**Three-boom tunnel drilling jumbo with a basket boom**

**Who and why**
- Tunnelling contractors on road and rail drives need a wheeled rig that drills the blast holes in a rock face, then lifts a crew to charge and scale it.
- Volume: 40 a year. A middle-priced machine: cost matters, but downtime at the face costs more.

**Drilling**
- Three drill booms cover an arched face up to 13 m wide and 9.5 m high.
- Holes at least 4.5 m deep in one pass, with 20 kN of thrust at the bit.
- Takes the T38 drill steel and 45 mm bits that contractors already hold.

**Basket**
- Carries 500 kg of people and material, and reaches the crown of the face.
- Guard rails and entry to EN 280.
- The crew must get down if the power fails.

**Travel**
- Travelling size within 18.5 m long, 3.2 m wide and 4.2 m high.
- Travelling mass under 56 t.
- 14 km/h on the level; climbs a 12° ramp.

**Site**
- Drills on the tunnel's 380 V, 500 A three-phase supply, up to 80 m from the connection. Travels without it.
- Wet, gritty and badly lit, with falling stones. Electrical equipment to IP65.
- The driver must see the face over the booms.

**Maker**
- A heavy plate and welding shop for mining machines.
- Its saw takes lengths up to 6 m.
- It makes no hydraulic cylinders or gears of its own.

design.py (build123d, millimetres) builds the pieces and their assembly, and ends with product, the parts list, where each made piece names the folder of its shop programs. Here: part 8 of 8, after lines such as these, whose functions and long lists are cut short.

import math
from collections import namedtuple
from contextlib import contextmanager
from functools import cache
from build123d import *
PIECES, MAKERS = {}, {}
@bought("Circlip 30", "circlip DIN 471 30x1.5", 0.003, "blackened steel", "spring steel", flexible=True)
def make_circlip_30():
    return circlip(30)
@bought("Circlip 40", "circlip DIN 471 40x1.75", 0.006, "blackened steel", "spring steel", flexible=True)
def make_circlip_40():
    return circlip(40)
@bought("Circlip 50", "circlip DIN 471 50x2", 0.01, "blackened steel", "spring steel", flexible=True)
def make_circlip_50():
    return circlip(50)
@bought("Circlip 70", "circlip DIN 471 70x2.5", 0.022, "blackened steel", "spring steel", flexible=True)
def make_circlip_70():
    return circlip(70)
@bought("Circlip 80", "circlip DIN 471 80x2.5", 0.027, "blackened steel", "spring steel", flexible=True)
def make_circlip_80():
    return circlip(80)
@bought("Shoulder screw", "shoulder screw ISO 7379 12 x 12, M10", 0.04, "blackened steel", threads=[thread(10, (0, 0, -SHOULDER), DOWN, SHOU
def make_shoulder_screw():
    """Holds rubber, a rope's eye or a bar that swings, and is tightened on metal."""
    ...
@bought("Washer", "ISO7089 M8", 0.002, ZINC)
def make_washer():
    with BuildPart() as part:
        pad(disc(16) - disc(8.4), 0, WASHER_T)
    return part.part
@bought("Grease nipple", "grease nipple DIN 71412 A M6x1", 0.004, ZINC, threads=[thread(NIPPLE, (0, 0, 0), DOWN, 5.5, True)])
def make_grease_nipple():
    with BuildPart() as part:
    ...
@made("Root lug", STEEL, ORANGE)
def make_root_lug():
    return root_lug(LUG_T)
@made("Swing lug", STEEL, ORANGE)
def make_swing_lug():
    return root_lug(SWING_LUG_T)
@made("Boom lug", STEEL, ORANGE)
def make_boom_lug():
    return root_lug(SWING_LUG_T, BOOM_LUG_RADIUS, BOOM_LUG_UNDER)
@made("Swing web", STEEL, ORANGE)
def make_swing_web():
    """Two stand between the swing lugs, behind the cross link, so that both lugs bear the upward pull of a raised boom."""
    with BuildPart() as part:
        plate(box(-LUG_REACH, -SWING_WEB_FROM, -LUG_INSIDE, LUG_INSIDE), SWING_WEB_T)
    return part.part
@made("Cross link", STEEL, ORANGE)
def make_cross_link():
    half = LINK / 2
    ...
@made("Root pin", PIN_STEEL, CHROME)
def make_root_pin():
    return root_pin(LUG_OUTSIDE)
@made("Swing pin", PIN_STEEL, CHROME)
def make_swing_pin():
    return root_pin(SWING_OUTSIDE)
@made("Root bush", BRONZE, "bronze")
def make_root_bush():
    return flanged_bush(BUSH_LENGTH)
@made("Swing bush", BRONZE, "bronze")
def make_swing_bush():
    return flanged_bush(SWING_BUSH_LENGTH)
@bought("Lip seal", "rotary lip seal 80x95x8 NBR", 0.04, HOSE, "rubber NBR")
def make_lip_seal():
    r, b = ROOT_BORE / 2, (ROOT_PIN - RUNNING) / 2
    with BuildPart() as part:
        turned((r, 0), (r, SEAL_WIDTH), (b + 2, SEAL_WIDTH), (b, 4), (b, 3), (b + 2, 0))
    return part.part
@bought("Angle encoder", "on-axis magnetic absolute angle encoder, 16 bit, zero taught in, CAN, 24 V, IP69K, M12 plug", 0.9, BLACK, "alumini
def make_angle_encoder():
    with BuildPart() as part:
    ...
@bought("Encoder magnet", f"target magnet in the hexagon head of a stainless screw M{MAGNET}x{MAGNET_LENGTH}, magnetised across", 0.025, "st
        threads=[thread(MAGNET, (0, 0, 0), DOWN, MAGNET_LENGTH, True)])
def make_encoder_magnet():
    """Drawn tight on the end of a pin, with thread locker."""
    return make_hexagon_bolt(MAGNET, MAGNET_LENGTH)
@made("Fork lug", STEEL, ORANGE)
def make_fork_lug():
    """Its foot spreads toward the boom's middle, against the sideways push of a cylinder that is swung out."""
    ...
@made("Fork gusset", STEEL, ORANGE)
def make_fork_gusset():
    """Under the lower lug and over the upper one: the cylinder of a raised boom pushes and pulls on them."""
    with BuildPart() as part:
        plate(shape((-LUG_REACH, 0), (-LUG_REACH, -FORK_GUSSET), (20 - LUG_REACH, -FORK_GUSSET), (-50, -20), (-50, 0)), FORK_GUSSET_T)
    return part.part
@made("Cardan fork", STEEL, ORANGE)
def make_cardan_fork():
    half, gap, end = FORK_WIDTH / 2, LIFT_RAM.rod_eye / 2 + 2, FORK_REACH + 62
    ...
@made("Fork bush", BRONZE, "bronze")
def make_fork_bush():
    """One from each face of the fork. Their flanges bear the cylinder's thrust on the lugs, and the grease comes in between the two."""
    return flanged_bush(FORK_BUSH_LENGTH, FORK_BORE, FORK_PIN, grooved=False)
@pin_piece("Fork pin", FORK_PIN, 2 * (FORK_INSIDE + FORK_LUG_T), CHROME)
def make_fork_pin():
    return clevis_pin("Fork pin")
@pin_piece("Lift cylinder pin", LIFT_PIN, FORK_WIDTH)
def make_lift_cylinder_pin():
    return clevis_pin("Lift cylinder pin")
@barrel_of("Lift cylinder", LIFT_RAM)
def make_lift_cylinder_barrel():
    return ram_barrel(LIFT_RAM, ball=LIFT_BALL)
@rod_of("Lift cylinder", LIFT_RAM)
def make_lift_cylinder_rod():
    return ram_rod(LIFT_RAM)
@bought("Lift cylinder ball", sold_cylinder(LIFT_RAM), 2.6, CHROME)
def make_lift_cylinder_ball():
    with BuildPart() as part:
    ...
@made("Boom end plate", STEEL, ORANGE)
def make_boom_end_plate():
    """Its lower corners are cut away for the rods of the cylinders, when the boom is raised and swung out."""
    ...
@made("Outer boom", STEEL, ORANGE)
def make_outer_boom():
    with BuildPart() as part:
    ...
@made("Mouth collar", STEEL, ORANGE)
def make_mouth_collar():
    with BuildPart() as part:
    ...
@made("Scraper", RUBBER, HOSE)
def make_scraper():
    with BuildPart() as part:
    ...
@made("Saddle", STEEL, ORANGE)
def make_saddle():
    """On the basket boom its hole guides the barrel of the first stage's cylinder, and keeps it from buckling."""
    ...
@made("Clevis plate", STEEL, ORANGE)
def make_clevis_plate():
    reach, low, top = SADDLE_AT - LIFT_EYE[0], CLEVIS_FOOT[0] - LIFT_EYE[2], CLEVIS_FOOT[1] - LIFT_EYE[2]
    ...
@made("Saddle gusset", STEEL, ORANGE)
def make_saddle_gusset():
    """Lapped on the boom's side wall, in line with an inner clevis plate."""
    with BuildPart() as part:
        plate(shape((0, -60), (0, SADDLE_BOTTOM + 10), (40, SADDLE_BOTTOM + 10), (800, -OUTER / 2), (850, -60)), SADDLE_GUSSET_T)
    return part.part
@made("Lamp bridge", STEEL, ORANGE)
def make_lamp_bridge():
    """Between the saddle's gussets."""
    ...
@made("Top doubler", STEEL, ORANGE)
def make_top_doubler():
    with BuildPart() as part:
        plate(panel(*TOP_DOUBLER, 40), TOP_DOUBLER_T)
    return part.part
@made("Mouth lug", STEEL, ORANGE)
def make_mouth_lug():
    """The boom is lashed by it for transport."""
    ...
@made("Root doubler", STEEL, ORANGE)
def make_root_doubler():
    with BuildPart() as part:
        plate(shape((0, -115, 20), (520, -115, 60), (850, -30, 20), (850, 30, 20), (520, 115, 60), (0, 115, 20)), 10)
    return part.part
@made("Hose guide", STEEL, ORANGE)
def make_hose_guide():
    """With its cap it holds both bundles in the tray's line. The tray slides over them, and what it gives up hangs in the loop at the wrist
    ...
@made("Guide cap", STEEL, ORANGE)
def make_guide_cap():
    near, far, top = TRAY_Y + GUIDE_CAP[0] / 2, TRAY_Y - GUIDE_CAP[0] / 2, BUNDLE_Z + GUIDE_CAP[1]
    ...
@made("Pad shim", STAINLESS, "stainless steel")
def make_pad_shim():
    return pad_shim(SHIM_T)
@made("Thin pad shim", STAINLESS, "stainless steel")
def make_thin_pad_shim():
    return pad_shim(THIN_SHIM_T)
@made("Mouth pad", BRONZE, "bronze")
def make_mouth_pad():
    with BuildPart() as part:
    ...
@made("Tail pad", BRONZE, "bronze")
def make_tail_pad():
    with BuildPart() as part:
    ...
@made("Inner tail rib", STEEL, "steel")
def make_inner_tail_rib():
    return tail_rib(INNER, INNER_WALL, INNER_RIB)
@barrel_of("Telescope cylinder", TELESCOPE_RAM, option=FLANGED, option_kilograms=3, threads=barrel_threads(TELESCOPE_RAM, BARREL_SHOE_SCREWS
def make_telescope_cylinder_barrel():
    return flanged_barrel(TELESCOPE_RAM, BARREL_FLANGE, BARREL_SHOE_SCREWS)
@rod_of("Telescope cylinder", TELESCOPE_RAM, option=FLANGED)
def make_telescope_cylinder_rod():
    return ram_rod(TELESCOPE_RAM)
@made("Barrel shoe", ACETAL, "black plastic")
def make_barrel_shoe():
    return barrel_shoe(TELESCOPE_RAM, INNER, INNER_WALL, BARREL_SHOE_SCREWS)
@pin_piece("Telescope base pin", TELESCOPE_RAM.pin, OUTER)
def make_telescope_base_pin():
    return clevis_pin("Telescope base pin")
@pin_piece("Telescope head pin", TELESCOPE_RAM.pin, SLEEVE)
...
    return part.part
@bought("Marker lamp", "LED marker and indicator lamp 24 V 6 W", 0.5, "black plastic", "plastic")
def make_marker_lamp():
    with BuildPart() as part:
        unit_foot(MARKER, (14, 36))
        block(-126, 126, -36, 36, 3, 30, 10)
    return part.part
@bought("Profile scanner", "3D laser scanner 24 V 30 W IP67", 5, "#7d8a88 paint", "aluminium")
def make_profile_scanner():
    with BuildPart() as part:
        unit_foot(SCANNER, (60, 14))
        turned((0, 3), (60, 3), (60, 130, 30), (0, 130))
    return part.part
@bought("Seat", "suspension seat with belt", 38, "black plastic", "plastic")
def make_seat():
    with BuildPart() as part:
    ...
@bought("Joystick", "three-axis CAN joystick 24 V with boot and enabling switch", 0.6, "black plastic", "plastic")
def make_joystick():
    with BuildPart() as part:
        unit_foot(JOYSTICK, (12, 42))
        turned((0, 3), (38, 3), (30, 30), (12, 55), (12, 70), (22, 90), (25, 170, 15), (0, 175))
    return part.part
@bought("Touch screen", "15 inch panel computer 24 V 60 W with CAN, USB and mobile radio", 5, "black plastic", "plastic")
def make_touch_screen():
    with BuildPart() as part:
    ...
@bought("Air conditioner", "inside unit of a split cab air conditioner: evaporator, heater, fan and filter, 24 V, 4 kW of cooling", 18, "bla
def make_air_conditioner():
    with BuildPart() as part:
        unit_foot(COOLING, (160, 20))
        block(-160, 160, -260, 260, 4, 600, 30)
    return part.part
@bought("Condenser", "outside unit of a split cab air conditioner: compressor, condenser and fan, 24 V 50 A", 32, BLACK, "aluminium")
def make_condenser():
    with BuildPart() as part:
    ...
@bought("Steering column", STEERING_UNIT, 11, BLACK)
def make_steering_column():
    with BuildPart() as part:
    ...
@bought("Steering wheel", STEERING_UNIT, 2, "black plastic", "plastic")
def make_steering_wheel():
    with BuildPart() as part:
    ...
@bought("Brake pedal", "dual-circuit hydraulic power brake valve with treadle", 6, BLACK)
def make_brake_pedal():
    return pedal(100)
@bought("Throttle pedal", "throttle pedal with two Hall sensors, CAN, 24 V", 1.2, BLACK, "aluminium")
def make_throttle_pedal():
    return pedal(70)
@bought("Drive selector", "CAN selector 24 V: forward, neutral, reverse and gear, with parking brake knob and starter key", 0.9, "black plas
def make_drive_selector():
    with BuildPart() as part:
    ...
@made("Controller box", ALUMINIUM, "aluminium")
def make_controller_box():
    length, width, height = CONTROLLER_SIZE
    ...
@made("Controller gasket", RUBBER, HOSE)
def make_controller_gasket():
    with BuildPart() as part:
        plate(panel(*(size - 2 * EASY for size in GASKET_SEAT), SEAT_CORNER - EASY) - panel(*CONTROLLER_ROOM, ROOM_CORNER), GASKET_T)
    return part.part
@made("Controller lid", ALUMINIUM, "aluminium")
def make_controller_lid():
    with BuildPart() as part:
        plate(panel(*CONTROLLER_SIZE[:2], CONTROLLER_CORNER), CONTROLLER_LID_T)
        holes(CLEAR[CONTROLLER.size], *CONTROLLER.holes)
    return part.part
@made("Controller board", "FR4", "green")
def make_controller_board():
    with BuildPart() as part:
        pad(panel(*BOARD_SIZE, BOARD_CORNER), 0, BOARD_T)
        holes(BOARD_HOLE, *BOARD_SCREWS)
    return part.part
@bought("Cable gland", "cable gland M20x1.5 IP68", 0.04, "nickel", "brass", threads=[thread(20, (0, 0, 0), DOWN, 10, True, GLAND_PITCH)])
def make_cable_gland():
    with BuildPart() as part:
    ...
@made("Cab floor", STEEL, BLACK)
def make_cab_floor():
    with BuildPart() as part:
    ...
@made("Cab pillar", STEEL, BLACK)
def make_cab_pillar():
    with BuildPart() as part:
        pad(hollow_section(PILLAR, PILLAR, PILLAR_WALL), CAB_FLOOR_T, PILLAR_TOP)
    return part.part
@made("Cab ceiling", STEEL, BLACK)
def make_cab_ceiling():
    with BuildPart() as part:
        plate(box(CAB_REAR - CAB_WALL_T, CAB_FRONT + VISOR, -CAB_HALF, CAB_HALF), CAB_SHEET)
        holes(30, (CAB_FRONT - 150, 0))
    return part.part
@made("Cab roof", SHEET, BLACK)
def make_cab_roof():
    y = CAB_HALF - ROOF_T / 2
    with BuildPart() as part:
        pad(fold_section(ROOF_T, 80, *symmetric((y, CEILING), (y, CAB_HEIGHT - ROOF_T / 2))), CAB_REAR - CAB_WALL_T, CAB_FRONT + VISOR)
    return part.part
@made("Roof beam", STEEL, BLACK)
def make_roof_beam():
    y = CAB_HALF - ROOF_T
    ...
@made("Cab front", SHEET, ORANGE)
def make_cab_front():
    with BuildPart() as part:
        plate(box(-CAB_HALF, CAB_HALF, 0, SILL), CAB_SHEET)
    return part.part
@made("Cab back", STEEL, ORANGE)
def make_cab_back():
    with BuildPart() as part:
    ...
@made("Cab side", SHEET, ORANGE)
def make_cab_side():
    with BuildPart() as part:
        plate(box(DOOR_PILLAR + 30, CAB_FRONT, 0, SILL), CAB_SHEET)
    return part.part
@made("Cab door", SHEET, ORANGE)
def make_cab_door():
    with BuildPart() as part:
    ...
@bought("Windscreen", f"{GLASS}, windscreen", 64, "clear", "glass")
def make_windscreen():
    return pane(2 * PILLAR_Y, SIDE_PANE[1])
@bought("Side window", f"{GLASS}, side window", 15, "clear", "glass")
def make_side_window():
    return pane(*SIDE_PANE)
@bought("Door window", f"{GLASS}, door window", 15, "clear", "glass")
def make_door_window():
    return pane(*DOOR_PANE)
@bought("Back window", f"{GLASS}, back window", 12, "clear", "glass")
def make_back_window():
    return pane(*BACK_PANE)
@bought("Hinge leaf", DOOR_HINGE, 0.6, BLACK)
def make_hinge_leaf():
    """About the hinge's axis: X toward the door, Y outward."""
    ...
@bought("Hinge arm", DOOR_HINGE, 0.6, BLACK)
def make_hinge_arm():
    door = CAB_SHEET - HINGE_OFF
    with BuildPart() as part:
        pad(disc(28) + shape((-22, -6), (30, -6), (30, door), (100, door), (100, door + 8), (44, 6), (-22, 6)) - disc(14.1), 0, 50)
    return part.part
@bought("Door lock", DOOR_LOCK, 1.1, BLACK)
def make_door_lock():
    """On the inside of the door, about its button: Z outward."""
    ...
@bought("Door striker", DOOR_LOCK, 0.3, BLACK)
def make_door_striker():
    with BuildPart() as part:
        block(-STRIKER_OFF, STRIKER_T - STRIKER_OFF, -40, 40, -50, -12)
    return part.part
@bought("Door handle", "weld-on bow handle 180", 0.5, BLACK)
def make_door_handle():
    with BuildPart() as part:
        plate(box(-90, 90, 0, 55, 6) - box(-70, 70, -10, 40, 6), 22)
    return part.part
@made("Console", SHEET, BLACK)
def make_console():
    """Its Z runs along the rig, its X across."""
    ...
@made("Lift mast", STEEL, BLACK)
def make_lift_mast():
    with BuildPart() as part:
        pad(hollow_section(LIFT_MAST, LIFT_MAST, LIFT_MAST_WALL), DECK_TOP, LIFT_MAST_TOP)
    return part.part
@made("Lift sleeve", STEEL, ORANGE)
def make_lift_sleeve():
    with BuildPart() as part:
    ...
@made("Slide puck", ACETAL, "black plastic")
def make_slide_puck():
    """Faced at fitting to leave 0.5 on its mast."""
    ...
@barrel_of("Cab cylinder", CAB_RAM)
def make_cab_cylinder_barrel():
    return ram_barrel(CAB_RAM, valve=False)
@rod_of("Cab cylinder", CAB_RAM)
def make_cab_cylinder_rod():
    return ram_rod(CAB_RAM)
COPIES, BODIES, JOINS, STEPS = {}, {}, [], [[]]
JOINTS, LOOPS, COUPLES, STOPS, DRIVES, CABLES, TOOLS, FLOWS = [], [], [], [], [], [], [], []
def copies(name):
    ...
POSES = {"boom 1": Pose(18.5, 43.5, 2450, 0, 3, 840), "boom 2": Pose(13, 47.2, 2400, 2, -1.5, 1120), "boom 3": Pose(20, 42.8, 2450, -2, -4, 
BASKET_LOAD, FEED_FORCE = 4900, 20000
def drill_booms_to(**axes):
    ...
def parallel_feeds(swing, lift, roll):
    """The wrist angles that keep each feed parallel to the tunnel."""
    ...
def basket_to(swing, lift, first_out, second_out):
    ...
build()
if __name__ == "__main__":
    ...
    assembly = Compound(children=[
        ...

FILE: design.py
        *copies("Root rib"),  # Root rib
        *copies("Fork gusset"),  # Fork gusset
        *copies("Fork lug"),  # Fork lug
        *copies("Swing lug"),  # Swing lug
        *copies("Swing web"),  # Swing web
        *copies("Outrigger beam"),  # Outrigger beam
        *copies("Beam cross bar"),  # Beam cross bar
        *copies("Jack post"),  # Jack post
        *copies("Post cap"),  # Post cap
        *copies("Post collar"),  # Post collar
        *copies("Outrigger cylinder barrel"),  # Outrigger cylinder barrel
        *copies("Outrigger cylinder rod"),  # Outrigger cylinder rod
        *copies("Outrigger head pin"),  # Outrigger head pin
        *copies("Outrigger base pin"),  # Outrigger base pin
        *copies("Circlip 30"),  # Circlip 30
        *copies("Grease nipple"),  # Grease nipple
        *copies("Jack barrel"),  # Jack barrel
        *copies("Jack rod"),  # Jack rod
        *copies("Cap screw M16x45"),  # Cap screw M16x45
        *copies("Work lamp"),  # Work lamp
        *copies("Cap screw M8x16"),  # Cap screw M8x16
        *copies("Axle housing"),  # Axle housing
        *copies("Wheel hub"),  # Wheel hub
        *copies("Axle pinion"),  # Axle pinion
        *copies("Wheel rim"),  # Wheel rim
        *copies("Tyre"),  # Tyre
        *copies("Bolt M24x70"),  # Bolt M24x70
        *copies("Bolt M24x80"),  # Bolt M24x80
        *copies("Front prop shaft"),  # Front prop shaft
        *copies("Bolt M16x35"),  # Bolt M16x35
        *copies("Midship bearing case"),  # Midship bearing case
        *copies("Midship bearing shaft"),  # Midship bearing shaft
        *copies("Bolt M16x55"),  # Bolt M16x55
        *copies("Middle prop shaft"),  # Middle prop shaft
        *copies("Slip spline"),  # Slip spline
        *copies("Joint cross"),  # Joint cross
        *copies("Joint yoke"),  # Joint yoke
        *copies("Root bush"),  # Root bush
        *copies("Lip seal"),  # Lip seal
        *copies("Steering cylinder barrel"),  # Steering cylinder barrel
        *copies("Steering cylinder rod"),  # Steering cylinder rod
        *copies("Steering pin"),  # Steering pin
        *copies("Circlip 50"),  # Circlip 50
        *copies("Cross member"),  # Cross member
        *copies("Rear frame side"),  # Rear frame side
        *copies("Trunnion seat"),  # Trunnion seat
        *copies("Rear frame front"),  # Rear frame front
        *copies("Hinge tongue"),  # Hinge tongue
        *copies("Deck bearer"),  # Deck bearer
        *copies("Rear deck"),  # Rear deck
        *copies("Rear skirt"),  # Rear skirt
        *copies("Hood end"),  # Hood end
        *copies("Tail plate"),  # Tail plate
        *copies("Transmission"),  # Transmission
        *copies("Transmission output"),  # Transmission output
        *copies("Diesel engine"),  # Diesel engine
        *copies("Bolt M20x45"),  # Bolt M20x45
        *copies("Rear prop shaft"),  # Rear prop shaft
        *copies("Axle trunnion"),  # Axle trunnion
        *copies("Rocking axle housing"),  # Rocking axle housing
        *copies("Bolt M24x50"),  # Bolt M24x50
        *copies("Radiator"),  # Radiator
        *copies("Bolt M12x30"),  # Bolt M12x30
        *copies("Oil cooler"),  # Oil cooler
        *copies("Valve bank"),  # Valve bank
        *copies("Bolt M12x40"),  # Bolt M12x40
        *copies("Power pack"),  # Power pack
        *copies("Switch cabinet"),  # Switch cabinet
        *copies("Fairlead"),  # Fairlead
        *copies("Water reel"),  # Water reel
        *copies("Oil tank floor"),  # Oil tank floor
        *copies("Oil tank shell"),  # Oil tank shell
        *copies("Oil tank end"),  # Oil tank end
        *copies("Tank filler"),  # Tank filler
        *copies("Oil tank pipe"),  # Oil tank pipe
        *copies("Reel core"),  # Reel core
        *copies("Reel flange"),  # Reel flange
        *copies("Reel stub"),  # Reel stub
        *copies("Trailing cable"),  # Trailing cable
        *copies("Reel stand"),  # Reel stand
        *copies("Reel foot"),  # Reel foot
        *copies("Reel boss"),  # Reel boss
        *copies("Reel bush"),  # Reel bush
        *copies("Slip ring case"),  # Slip ring case
        *copies("Slip ring rotor"),  # Slip ring rotor
        *copies("Reel motor case"),  # Reel motor case
        *copies("Reel motor sleeve"),  # Reel motor sleeve
        *copies("Stop button"),  # Stop button
        *copies("Cap screw M6x16"),  # Cap screw M6x16
        *copies("Engine hood"),  # Engine hood
        *copies("Hood rib"),  # Hood rib
        *copies("Hood door"),  # Hood door
        *copies("Door lock"),  # Door lock
        *copies("Door striker"),  # Door striker
        *copies("Hinge leaf"),  # Hinge leaf
        *copies("Hinge arm"),  # Hinge arm
        *copies("Bolt M8x12"),  # Bolt M8x12
        *copies("Reel hood"),  # Reel hood
        *copies("Frame lock bar"),  # Frame lock bar
        *copies("Lock pin"),  # Lock pin
        *copies("Root pin"),  # Root pin
        *copies("Bolt M16x90"),  # Bolt M16x90
        *copies("Encoder magnet"),  # Encoder magnet
        *copies("Angle encoder"),  # Angle encoder
        *copies("Cap screw M8x20"),  # Cap screw M8x20
        *copies("Fuel tank floor"),  # Fuel tank floor
        *copies("Fuel tank shell"),  # Fuel tank shell
        *copies("Fuel tank end"),  # Fuel tank end
        *copies("Fuel filler"),  # Fuel filler
        *copies("Fuel tank pipe"),  # Fuel tank pipe
        *copies("Bolt M10x20"),  # Bolt M10x20
        *copies("Battery"),  # Battery
        *copies("Battery switch"),  # Battery switch
        *copies("Compressor"),  # Compressor
        *copies("Water pump"),  # Water pump
        *copies("Box lid"),  # Box lid
        *copies("Plain box lid"),  # Plain box lid
        *copies("Controller box"),  # Controller box
        *copies("Controller board"),  # Controller board
        *copies("Cap screw M3x8"),  # Cap screw M3x8
        *copies("Cable gland"),  # Cable gland
        *copies("Controller gasket"),  # Controller gasket
        *copies("Controller lid"),  # Controller lid
        *copies("Cap screw M6x60"),  # Cap screw M6x60
        *copies("Emergency pump"),  # Emergency pump
        *copies("Brake block"),  # Brake block
        *copies("Bonnet"),  # Bonnet
        *copies("Camera"),  # Camera
        *copies("Profile scanner"),  # Profile scanner
        *copies("Marker lamp"),  # Marker lamp
        *copies("Cap screw M6x12"),  # Cap screw M6x12
        *copies("Cab cylinder barrel"),  # Cab cylinder barrel
        *copies("Cab cylinder rod"),  # Cab cylinder rod
        *copies("Cheek pin"),  # Cheek pin
        *copies("Cab floor"),  # Cab floor
        *copies("Console"),  # Console
        *copies("Cab pillar"),  # Cab pillar
        *copies("Cab back"),  # Cab back
        *copies("Cab front"),  # Cab front
        *copies("Cab ceiling"),  # Cab ceiling
        *copies("Roof beam"),  # Roof beam
        *copies("Cab roof"),  # Cab roof
        *copies("Cab side"),  # Cab side
        *copies("Lift sleeve"),  # Lift sleeve
        *copies("Slide puck"),  # Slide puck
        *copies("Steering column"),  # Steering column
        *copies("Steering wheel"),  # Steering wheel
        *copies("Brake pedal"),  # Brake pedal
        *copies("Throttle pedal"),  # Throttle pedal
        *copies("Condenser"),  # Condenser
        *copies("Air conditioner"),  # Air conditioner
        *copies("Seat"),  # Seat
        *copies("Drive selector"),  # Drive selector
        *copies("Joystick"),  # Joystick
        *copies("Touch screen"),  # Touch screen
        *copies("Roof lamp"),  # Roof lamp
        *copies("Windscreen"),  # Windscreen
        *copies("Side window"),  # Side window
        *copies("Back window"),  # Back window
        *copies("Cab door"),  # Cab door
        *copies("Door handle"),  # Door handle
        *copies("Door window"),  # Door window
        *copies("Swing bush"),  # Swing bush
        *copies("Cross link"),  # Cross link
        *copies("Swing pin"),  # Swing pin
        *copies("Basket outer boom"),  # Basket outer boom
        *copies("Boom end plate"),  # Boom end plate
        *copies("Boom lug"),  # Boom lug
        *copies("Saddle"),  # Saddle
        *copies("Saddle gusset"),  # Saddle gusset
        *copies("Clevis plate"),  # Clevis plate
        *copies("Root doubler"),  # Root doubler
        *copies("Mouth collar"),  # Mouth collar
        *copies("Top doubler"),  # Top doubler
        *copies("Mouth lug"),  # Mouth lug
        *copies("Stage base cheek"),  # Stage base cheek
        *copies("First stage cylinder barrel"),  # First stage cylinder barrel
        *copies("First stage cylinder rod"),  # First stage cylinder rod
        *copies("Second section"),  # Second section
        *copies("Second tail rib"),  # Second tail rib
        *copies("Second collar"),  # Second collar
        *copies("Stage saddle"),  # Stage saddle
        *copies("Stage cheek"),  # Stage cheek
        *copies("Hose rail"),  # Hose rail
        *copies("Hose eye"),  # Hose eye
        *copies("Pad shim"),  # Pad shim

        *copies("Thin tail pad"),  # Thin tail pad
        *copies("Countersunk screw M8x20"),  # Countersunk screw M8x20
        *copies("Third section"),  # Third section
        *copies("Third tail rib"),  # Third tail rib
        *copies("Third head plate"),  # Third head plate
        *copies("Head cheek"),  # Head cheek
        *copies("Head boss"),  # Head boss
        *copies("Basket bush"),  # Basket bush
        *copies("Thin pad shim"),  # Thin pad shim
        *copies("Second stage cylinder barrel"),  # Second stage cylinder barrel
        *copies("Second stage cylinder rod"),  # Second stage cylinder rod
        *copies("Stage shoe"),  # Stage shoe
        *copies("Second stage head pin"),  # Second stage head pin
        *copies("Circlip 40"),  # Circlip 40
        *copies("Second stage base pin"),  # Second stage base pin
        *copies("Thin mouth pad"),  # Thin mouth pad
        *copies("Washer"),  # Washer
        *copies("Bolt M8x25"),  # Bolt M8x25
        *copies("Bolt M8x30"),  # Bolt M8x30
        *copies("Cardan fork"),  # Cardan fork
        *copies("Fork bush"),  # Fork bush
        *copies("Fork pin"),  # Fork pin
        *copies("Circlip 70"),  # Circlip 70
        *copies("Lift cylinder barrel"),  # Lift cylinder barrel
        *copies("Lift cylinder rod"),  # Lift cylinder rod
        *copies("Lift cylinder ball"),  # Lift cylinder ball
        *copies("Lift cylinder pin"),  # Lift cylinder pin
        *copies("Basket frame"),  # Basket frame
        *copies("Torque tube"),  # Torque tube
        *copies("Basket lug"),  # Basket lug
        *copies("Floor bearer"),  # Floor bearer
        *copies("Basket floor"),  # Basket floor
        *copies("Toe board"),  # Toe board
        *copies("Basket mast"),  # Basket mast
        *copies("Mast cheek"),  # Mast cheek
        *copies("Lower post"),  # Lower post
        *copies("Knee rail"),  # Knee rail
        *copies("Short knee rail"),  # Short knee rail
        *copies("Leaning post"),  # Leaning post
        *copies("Upper post"),  # Upper post
        *copies("Hand rail"),  # Hand rail
        *copies("Canopy post"),  # Canopy post
        *copies("Harness eye"),  # Harness eye
        *copies("Gate lug"),  # Gate lug
        *copies("Basket controls"),  # Basket controls
        *copies("Inclinometer"),  # Inclinometer
        *copies("Gate bar"),  # Gate bar
        *copies("Shoulder screw"),  # Shoulder screw
        *copies("Canopy cylinder barrel"),  # Canopy cylinder barrel
        *copies("Canopy cylinder rod"),  # Canopy cylinder rod
        *copies("Canopy base pin"),  # Canopy base pin
        *copies("Canopy"),  # Canopy
        *copies("Canopy rim"),  # Canopy rim
        *copies("Canopy leg"),  # Canopy leg
        *copies("Basket pin"),  # Basket pin
        *copies("Levelling cylinder barrel"),  # Levelling cylinder barrel
        *copies("Levelling cylinder rod"),  # Levelling cylinder rod
        *copies("Levelling pin"),  # Levelling pin
        *copies("Outer boom"),  # Outer boom
        *copies("Lamp bridge"),  # Lamp bridge
        *copies("Hose guide"),  # Hose guide
        *copies("Inner boom"),  # Inner boom
        *copies("Inner tail rib"),  # Inner tail rib
        *copies("Head flange"),  # Head flange
        *copies("Head sleeve"),  # Head sleeve
        *copies("Tray arm"),  # Tray arm
        *copies("Hose tray"),  # Hose tray
        *copies("Hose clamp"),  # Hose clamp
        *copies("Tail pad"),  # Tail pad
        *copies("Countersunk screw M10x30"),  # Countersunk screw M10x30
        *copies("Telescope cylinder barrel"),  # Telescope cylinder barrel
        *copies("Telescope cylinder rod"),  # Telescope cylinder rod
        *copies("Barrel shoe"),  # Barrel shoe
        *copies("Telescope head pin"),  # Telescope head pin
        *copies("Telescope base pin"),  # Telescope base pin
        *copies("Mouth pad"),  # Mouth pad
        *copies("Bolt M10x30"),  # Bolt M10x30
        *copies("Guide cap"),  # Guide cap
        *copies("Bolt M8x70"),  # Bolt M8x70
        *copies("Boom lamp"),  # Boom lamp
        *copies("Scraper"),  # Scraper
        *copies("Roll actuator shaft"),  # Roll actuator shaft
        *copies("Roll actuator housing"),  # Roll actuator housing
        *copies("Bolt M20x60"),  # Bolt M20x60
        *copies("Cover shell"),  # Cover shell
        *copies("Cover dome"),  # Cover dome
        *copies("Swing actuator case"),  # Swing actuator case
        *copies("Swing actuator output"),  # Swing actuator output
        *copies("Cap screw M16x55"),  # Cap screw M16x55
        *copies("Arm web"),  # Arm web
        *copies("Arm flange"),  # Arm flange
        *copies("Arm lid"),  # Arm lid
        *copies("Arm boss"),  # Arm boss
        *copies("Cap screw M20x60"),  # Cap screw M20x60
        *copies("Tilt cylinder barrel"),  # Tilt cylinder barrel
        *copies("Tilt cylinder rod"),  # Tilt cylinder rod
        *copies("Tilt horn pin"),  # Tilt horn pin
        *copies("Holder deck"),  # Holder deck
        *copies("Holder boss"),  # Holder boss
        *copies("Holder rib"),  # Holder rib
        *copies("Holder belly"),  # Holder belly
        *copies("Holder side"),  # Holder side
        *copies("Manifold bracket"),  # Manifold bracket
        *copies("Barrel saddle"),  # Barrel saddle
        *copies("Pedestal"),  # Pedestal
        *copies("Hose manifold"),  # Hose manifold
        *copies("Bolt M12x90"),  # Bolt M12x90
        *copies("Tilt base pin"),  # Tilt base pin
        *copies("Extension cylinder barrel"),  # Extension cylinder barrel
        *copies("Extension cylinder rod"),  # Extension cylinder rod
        *copies("Rear beam"),  # Rear beam
        *copies("Front beam"),  # Front beam
        *copies("Rail strip"),  # Rail strip
        *copies("Feed cylinder barrel"),  # Feed cylinder barrel
        *copies("Feed cylinder rod"),  # Feed cylinder rod
        *copies("Barrel support"),  # Barrel support
        *copies("Carriage plate"),  # Carriage plate
        *copies("Carriage pin"),  # Carriage pin
        *copies("Carriage sheave"),  # Carriage sheave
        *copies("Sheave bearing outer ring"),  # Sheave bearing outer ring
        *copies("Sheave bearing inner ring"),  # Sheave bearing inner ring
        *copies("Carriage shoe"),  # Carriage shoe
        *copies("Feed cylinder pin"),  # Feed cylinder pin
        *copies("Cap screw M12x30"),  # Cap screw M12x30
        *copies("Beam end plate"),  # Beam end plate
        *copies("Pulley cheek"),  # Pulley cheek
        *copies("End pulley"),  # End pulley
        *copies("Pulley pin"),  # Pulley pin
        *copies("Small rope adjuster"),  # Small rope adjuster
        *copies("Small lock nut"),  # Small lock nut
        *copies("Cap screw M12x45"),  # Cap screw M12x45
        *copies("Nose plate"),  # Nose plate
        *copies("Centraliser seat"),  # Centraliser seat
        *copies("Front centraliser"),  # Front centraliser
        *copies("Centraliser bush"),  # Centraliser bush
        *copies("Circlip 80"),  # Circlip 80
        *copies("Rope adjuster"),  # Rope adjuster
        *copies("Lock nut"),  # Lock nut
        *copies("Nose pad"),  # Nose pad
        *copies("Feed lug plate"),  # Feed lug plate
        *copies("Feed lug cheek"),  # Feed lug cheek
        *copies("Cap screw M12x25"),  # Cap screw M12x25
        *copies("Lug dowel"),  # Lug dowel
        *copies("Beam skid"),  # Beam skid
        *copies("Bulkhead foot"),  # Bulkhead foot
        *copies("Hose bulkhead"),  # Hose bulkhead
        *copies("Bulkhead guard"),  # Bulkhead guard
        *copies("Cap screw M10x30"),  # Cap screw M10x30
        *copies("Sled stop"),  # Sled stop
        *copies("Cap screw M8x30"),  # Cap screw M8x30
        *copies("Guard foot"),  # Guard foot
        *copies("Guard bow"),  # Guard bow
        *copies("Holder slide block"),  # Holder slide block
        *copies("Holder slide pad"),  # Holder slide pad
        *copies("Pad dowel"),  # Pad dowel
        *copies("Tie bar"),  # Tie bar
        *copies("Tie spacer"),  # Tie spacer
        *copies("Rope pulley hub"),  # Rope pulley hub
        *copies("Rope pulley wheel"),  # Rope pulley wheel
        *copies("Sled slide block"),  # Sled slide block
        *copies("Sled slide pad"),  # Sled slide pad
        *copies("Drum sled"),  # Drum sled
        *copies("Drum axle"),  # Drum axle
        *copies("Centraliser sled"),  # Centraliser sled
        *copies("Middle centraliser"),  # Middle centraliser
        *copies("Drum hub"),  # Drum hub
        *copies("Drum flange"),  # Drum flange
        *copies("Drum barrel"),  # Drum barrel
        *copies("Drum bush"),  # Drum bush
        *copies("Drum cap"),  # Drum cap
        *copies("Rope anchor"),  # Rope anchor
        *copies("Drill sled"),  # Drill sled
        *copies("Rock drill"),  # Rock drill
        *copies("Drill shank"),  # Drill shank
        *copies("Bolt M16x50"),  # Bolt M16x50
        *copies("Coupling sleeve"),  # Coupling sleeve
        *copies("Drill rod"),  # Drill rod
        *copies("Button bit"),  # Button bit
    ])
    product = {
        "name": "three-boom tunnel drilling jumbo",
        "yearly": 40,

        "pieces": {name: PIECES[name] for name in COPIES},
        "bodies": BODIES,
        "joins": JOINS,
        "joints": JOINTS,
        "loops": LOOPS,
        "couples": COUPLES,
        "stops": STOPS,
        "drives": DRIVES,
        "tools": TOOLS,
        # Supply rails
        #   380 V, 500 A: mains, trailing cable, its inner end through the reel's core and hollow stub, slip ring, cable 70 to the cabinet. From its starters: three power packs
        #     (75 kW, 140 A, cables 36), water pump and compressor (each 11 kW, 22 A, cable 24).
        #   24 V, 120 A: charger in the cabinet, cable 20 to the battery switch and two batteries in series; from that switch cable 20 to the starter and cable 16 to the
        #     emergency pump (125 A). From the cabinet's fuses: cables 12 to each of the four boom controllers (4 A), the carrier's valve bank, the diesel and the transmission,
        #     cable 8 to the parking brake valve, cable 24 to the cab (cables 8 to joysticks, screens, steering column, throttle and selector, 14 and 16 to the air conditioner,
        #     55 A, 10 on to the roof lamps, 15 A), cable 16 to the nose (16 A). Its branches to each lamp, camera and the scanner aren't drawn
        #   5 V, 0.5 A: the converter on each controller board, for its processor and both CAN buses.
        #   Oil, 230 bar, 3 x 170 L/min: dip pipes, hoses 60, power packs, hoses 42 to the banks of the drill booms, hose 32 on to the basket's; back by hoses 42 and 50
        #     through cooler and filter. The diesel's pump feeds the carrier's bank (hoses 36 and 28), the brake block (hose 20) and, for moving the booms without mains,
        #     all four boom banks (hoses 32).
        #   Water, 12 bar: reel, oil cooler, pump (hoses 60), hoses 50 to the banks. Air, 8 bar: compressor, hoses 24 to the banks.
        # Drives: each cylinder, rotary actuator, drill and reel has a section of a valve bank, set over CAN (cable 12).
        #   Swing and lift: hoses 28. Telescope: hose 24. Two bundles 70 carry all the rest of a drill boom, with branches 20 to the roll actuator and 28 to the swing
        #   actuator, to the twelve ports of the manifold on the holder. From there: two hoses 20 to each of the tilt, extension and feed cylinders, six hoses 30 over the
        #   drum to the drill. The drill's sensor lead, tied to one of them, isn't drawn
        #   Basket: hose 24 to its first stage; bundle 55, with branches 24 to the second stage, 20 to the levelling and 16 to the canopy cylinder, and cable 12 to the
        #   basket's controls, which override the cab's. Carrier: hoses 24 to the steering, 20 to the cab lift, rear jacks and reels, bundles 36 to the outriggers and front jacks.
        #   Travel: throttle and selector set the diesel and the transmission through the carrier controller (cables 12).
        # Brakes: a counterbalance or check valve on each cylinder and actuator, opened by its own hoses. The pedal lets the accumulators' oil into the wet brakes of both
        #   axles (hoses 16); their spring brakes are held off by the parking brake valve, and come on without current or pressure.
        # Encoders: swing, lift, tilt and steering, each over a magnet in its pin, and the basket's inclinometer on cables 8; those in cylinders and actuators in the bundles.
        #   All of a boom's are on the second CAN bus of its controller. Each zero is taught in against a total station.
        # Stop buttons: left, right and tail (cables 8), cab (cable 24) and basket (bundle 55), in series on both channels of the stop relay. It drops the motors'
        #   contactors, the controllers' valve supply, the diesel's run signal, the transmission's clutch valves and the parking brake valve.
        # Emergency lowering: the emergency pump (hoses 24 and 16), run from the batteries or by hand, gives the basket's bank the pressure that opens the counterbalance
        #   valves. The basket is then let down by that bank's hand levers, beside the pump.
        # Fans: the radiator's is driven by the diesel; the condenser's is on the air conditioner's cable.
        "cables": CABLES,
        "order": STEPS[0],
        "show": [
            {"move": {**drill_booms_to(**parallel_feeds(swing=(16, 6, 26), lift=(18, 32, 14), roll=(30, 20, 30)), telescope=(1200, 1300, 1200), feed_extension=(1700,) * 3),
                      **basket_to(-14, 48, 1500, 1500), "cab lift": -500}, "seconds": 1.8},
            {"move": drill_booms_to(drill_feed=(5000,) * 3, rotation=(360,) * 3), "seconds": 1.6, "steady": True},
            {"move": drill_booms_to(drill_feed=(0,) * 3, feed_extension=(900,) * 3), "seconds": 0.8},
        ],
        "carries": [{"on": ["Basket floor-1"], "newtons": BASKET_LOAD}],
        "spec": {"grams": 51_000_000, "volts": 380, "watts": 247_000, "ip": 65, "flows": FLOWS,
                 "loads": [{"joint": f"{title} drill feed", "newtons": FEED_FORCE} for title in POSES]},
    }
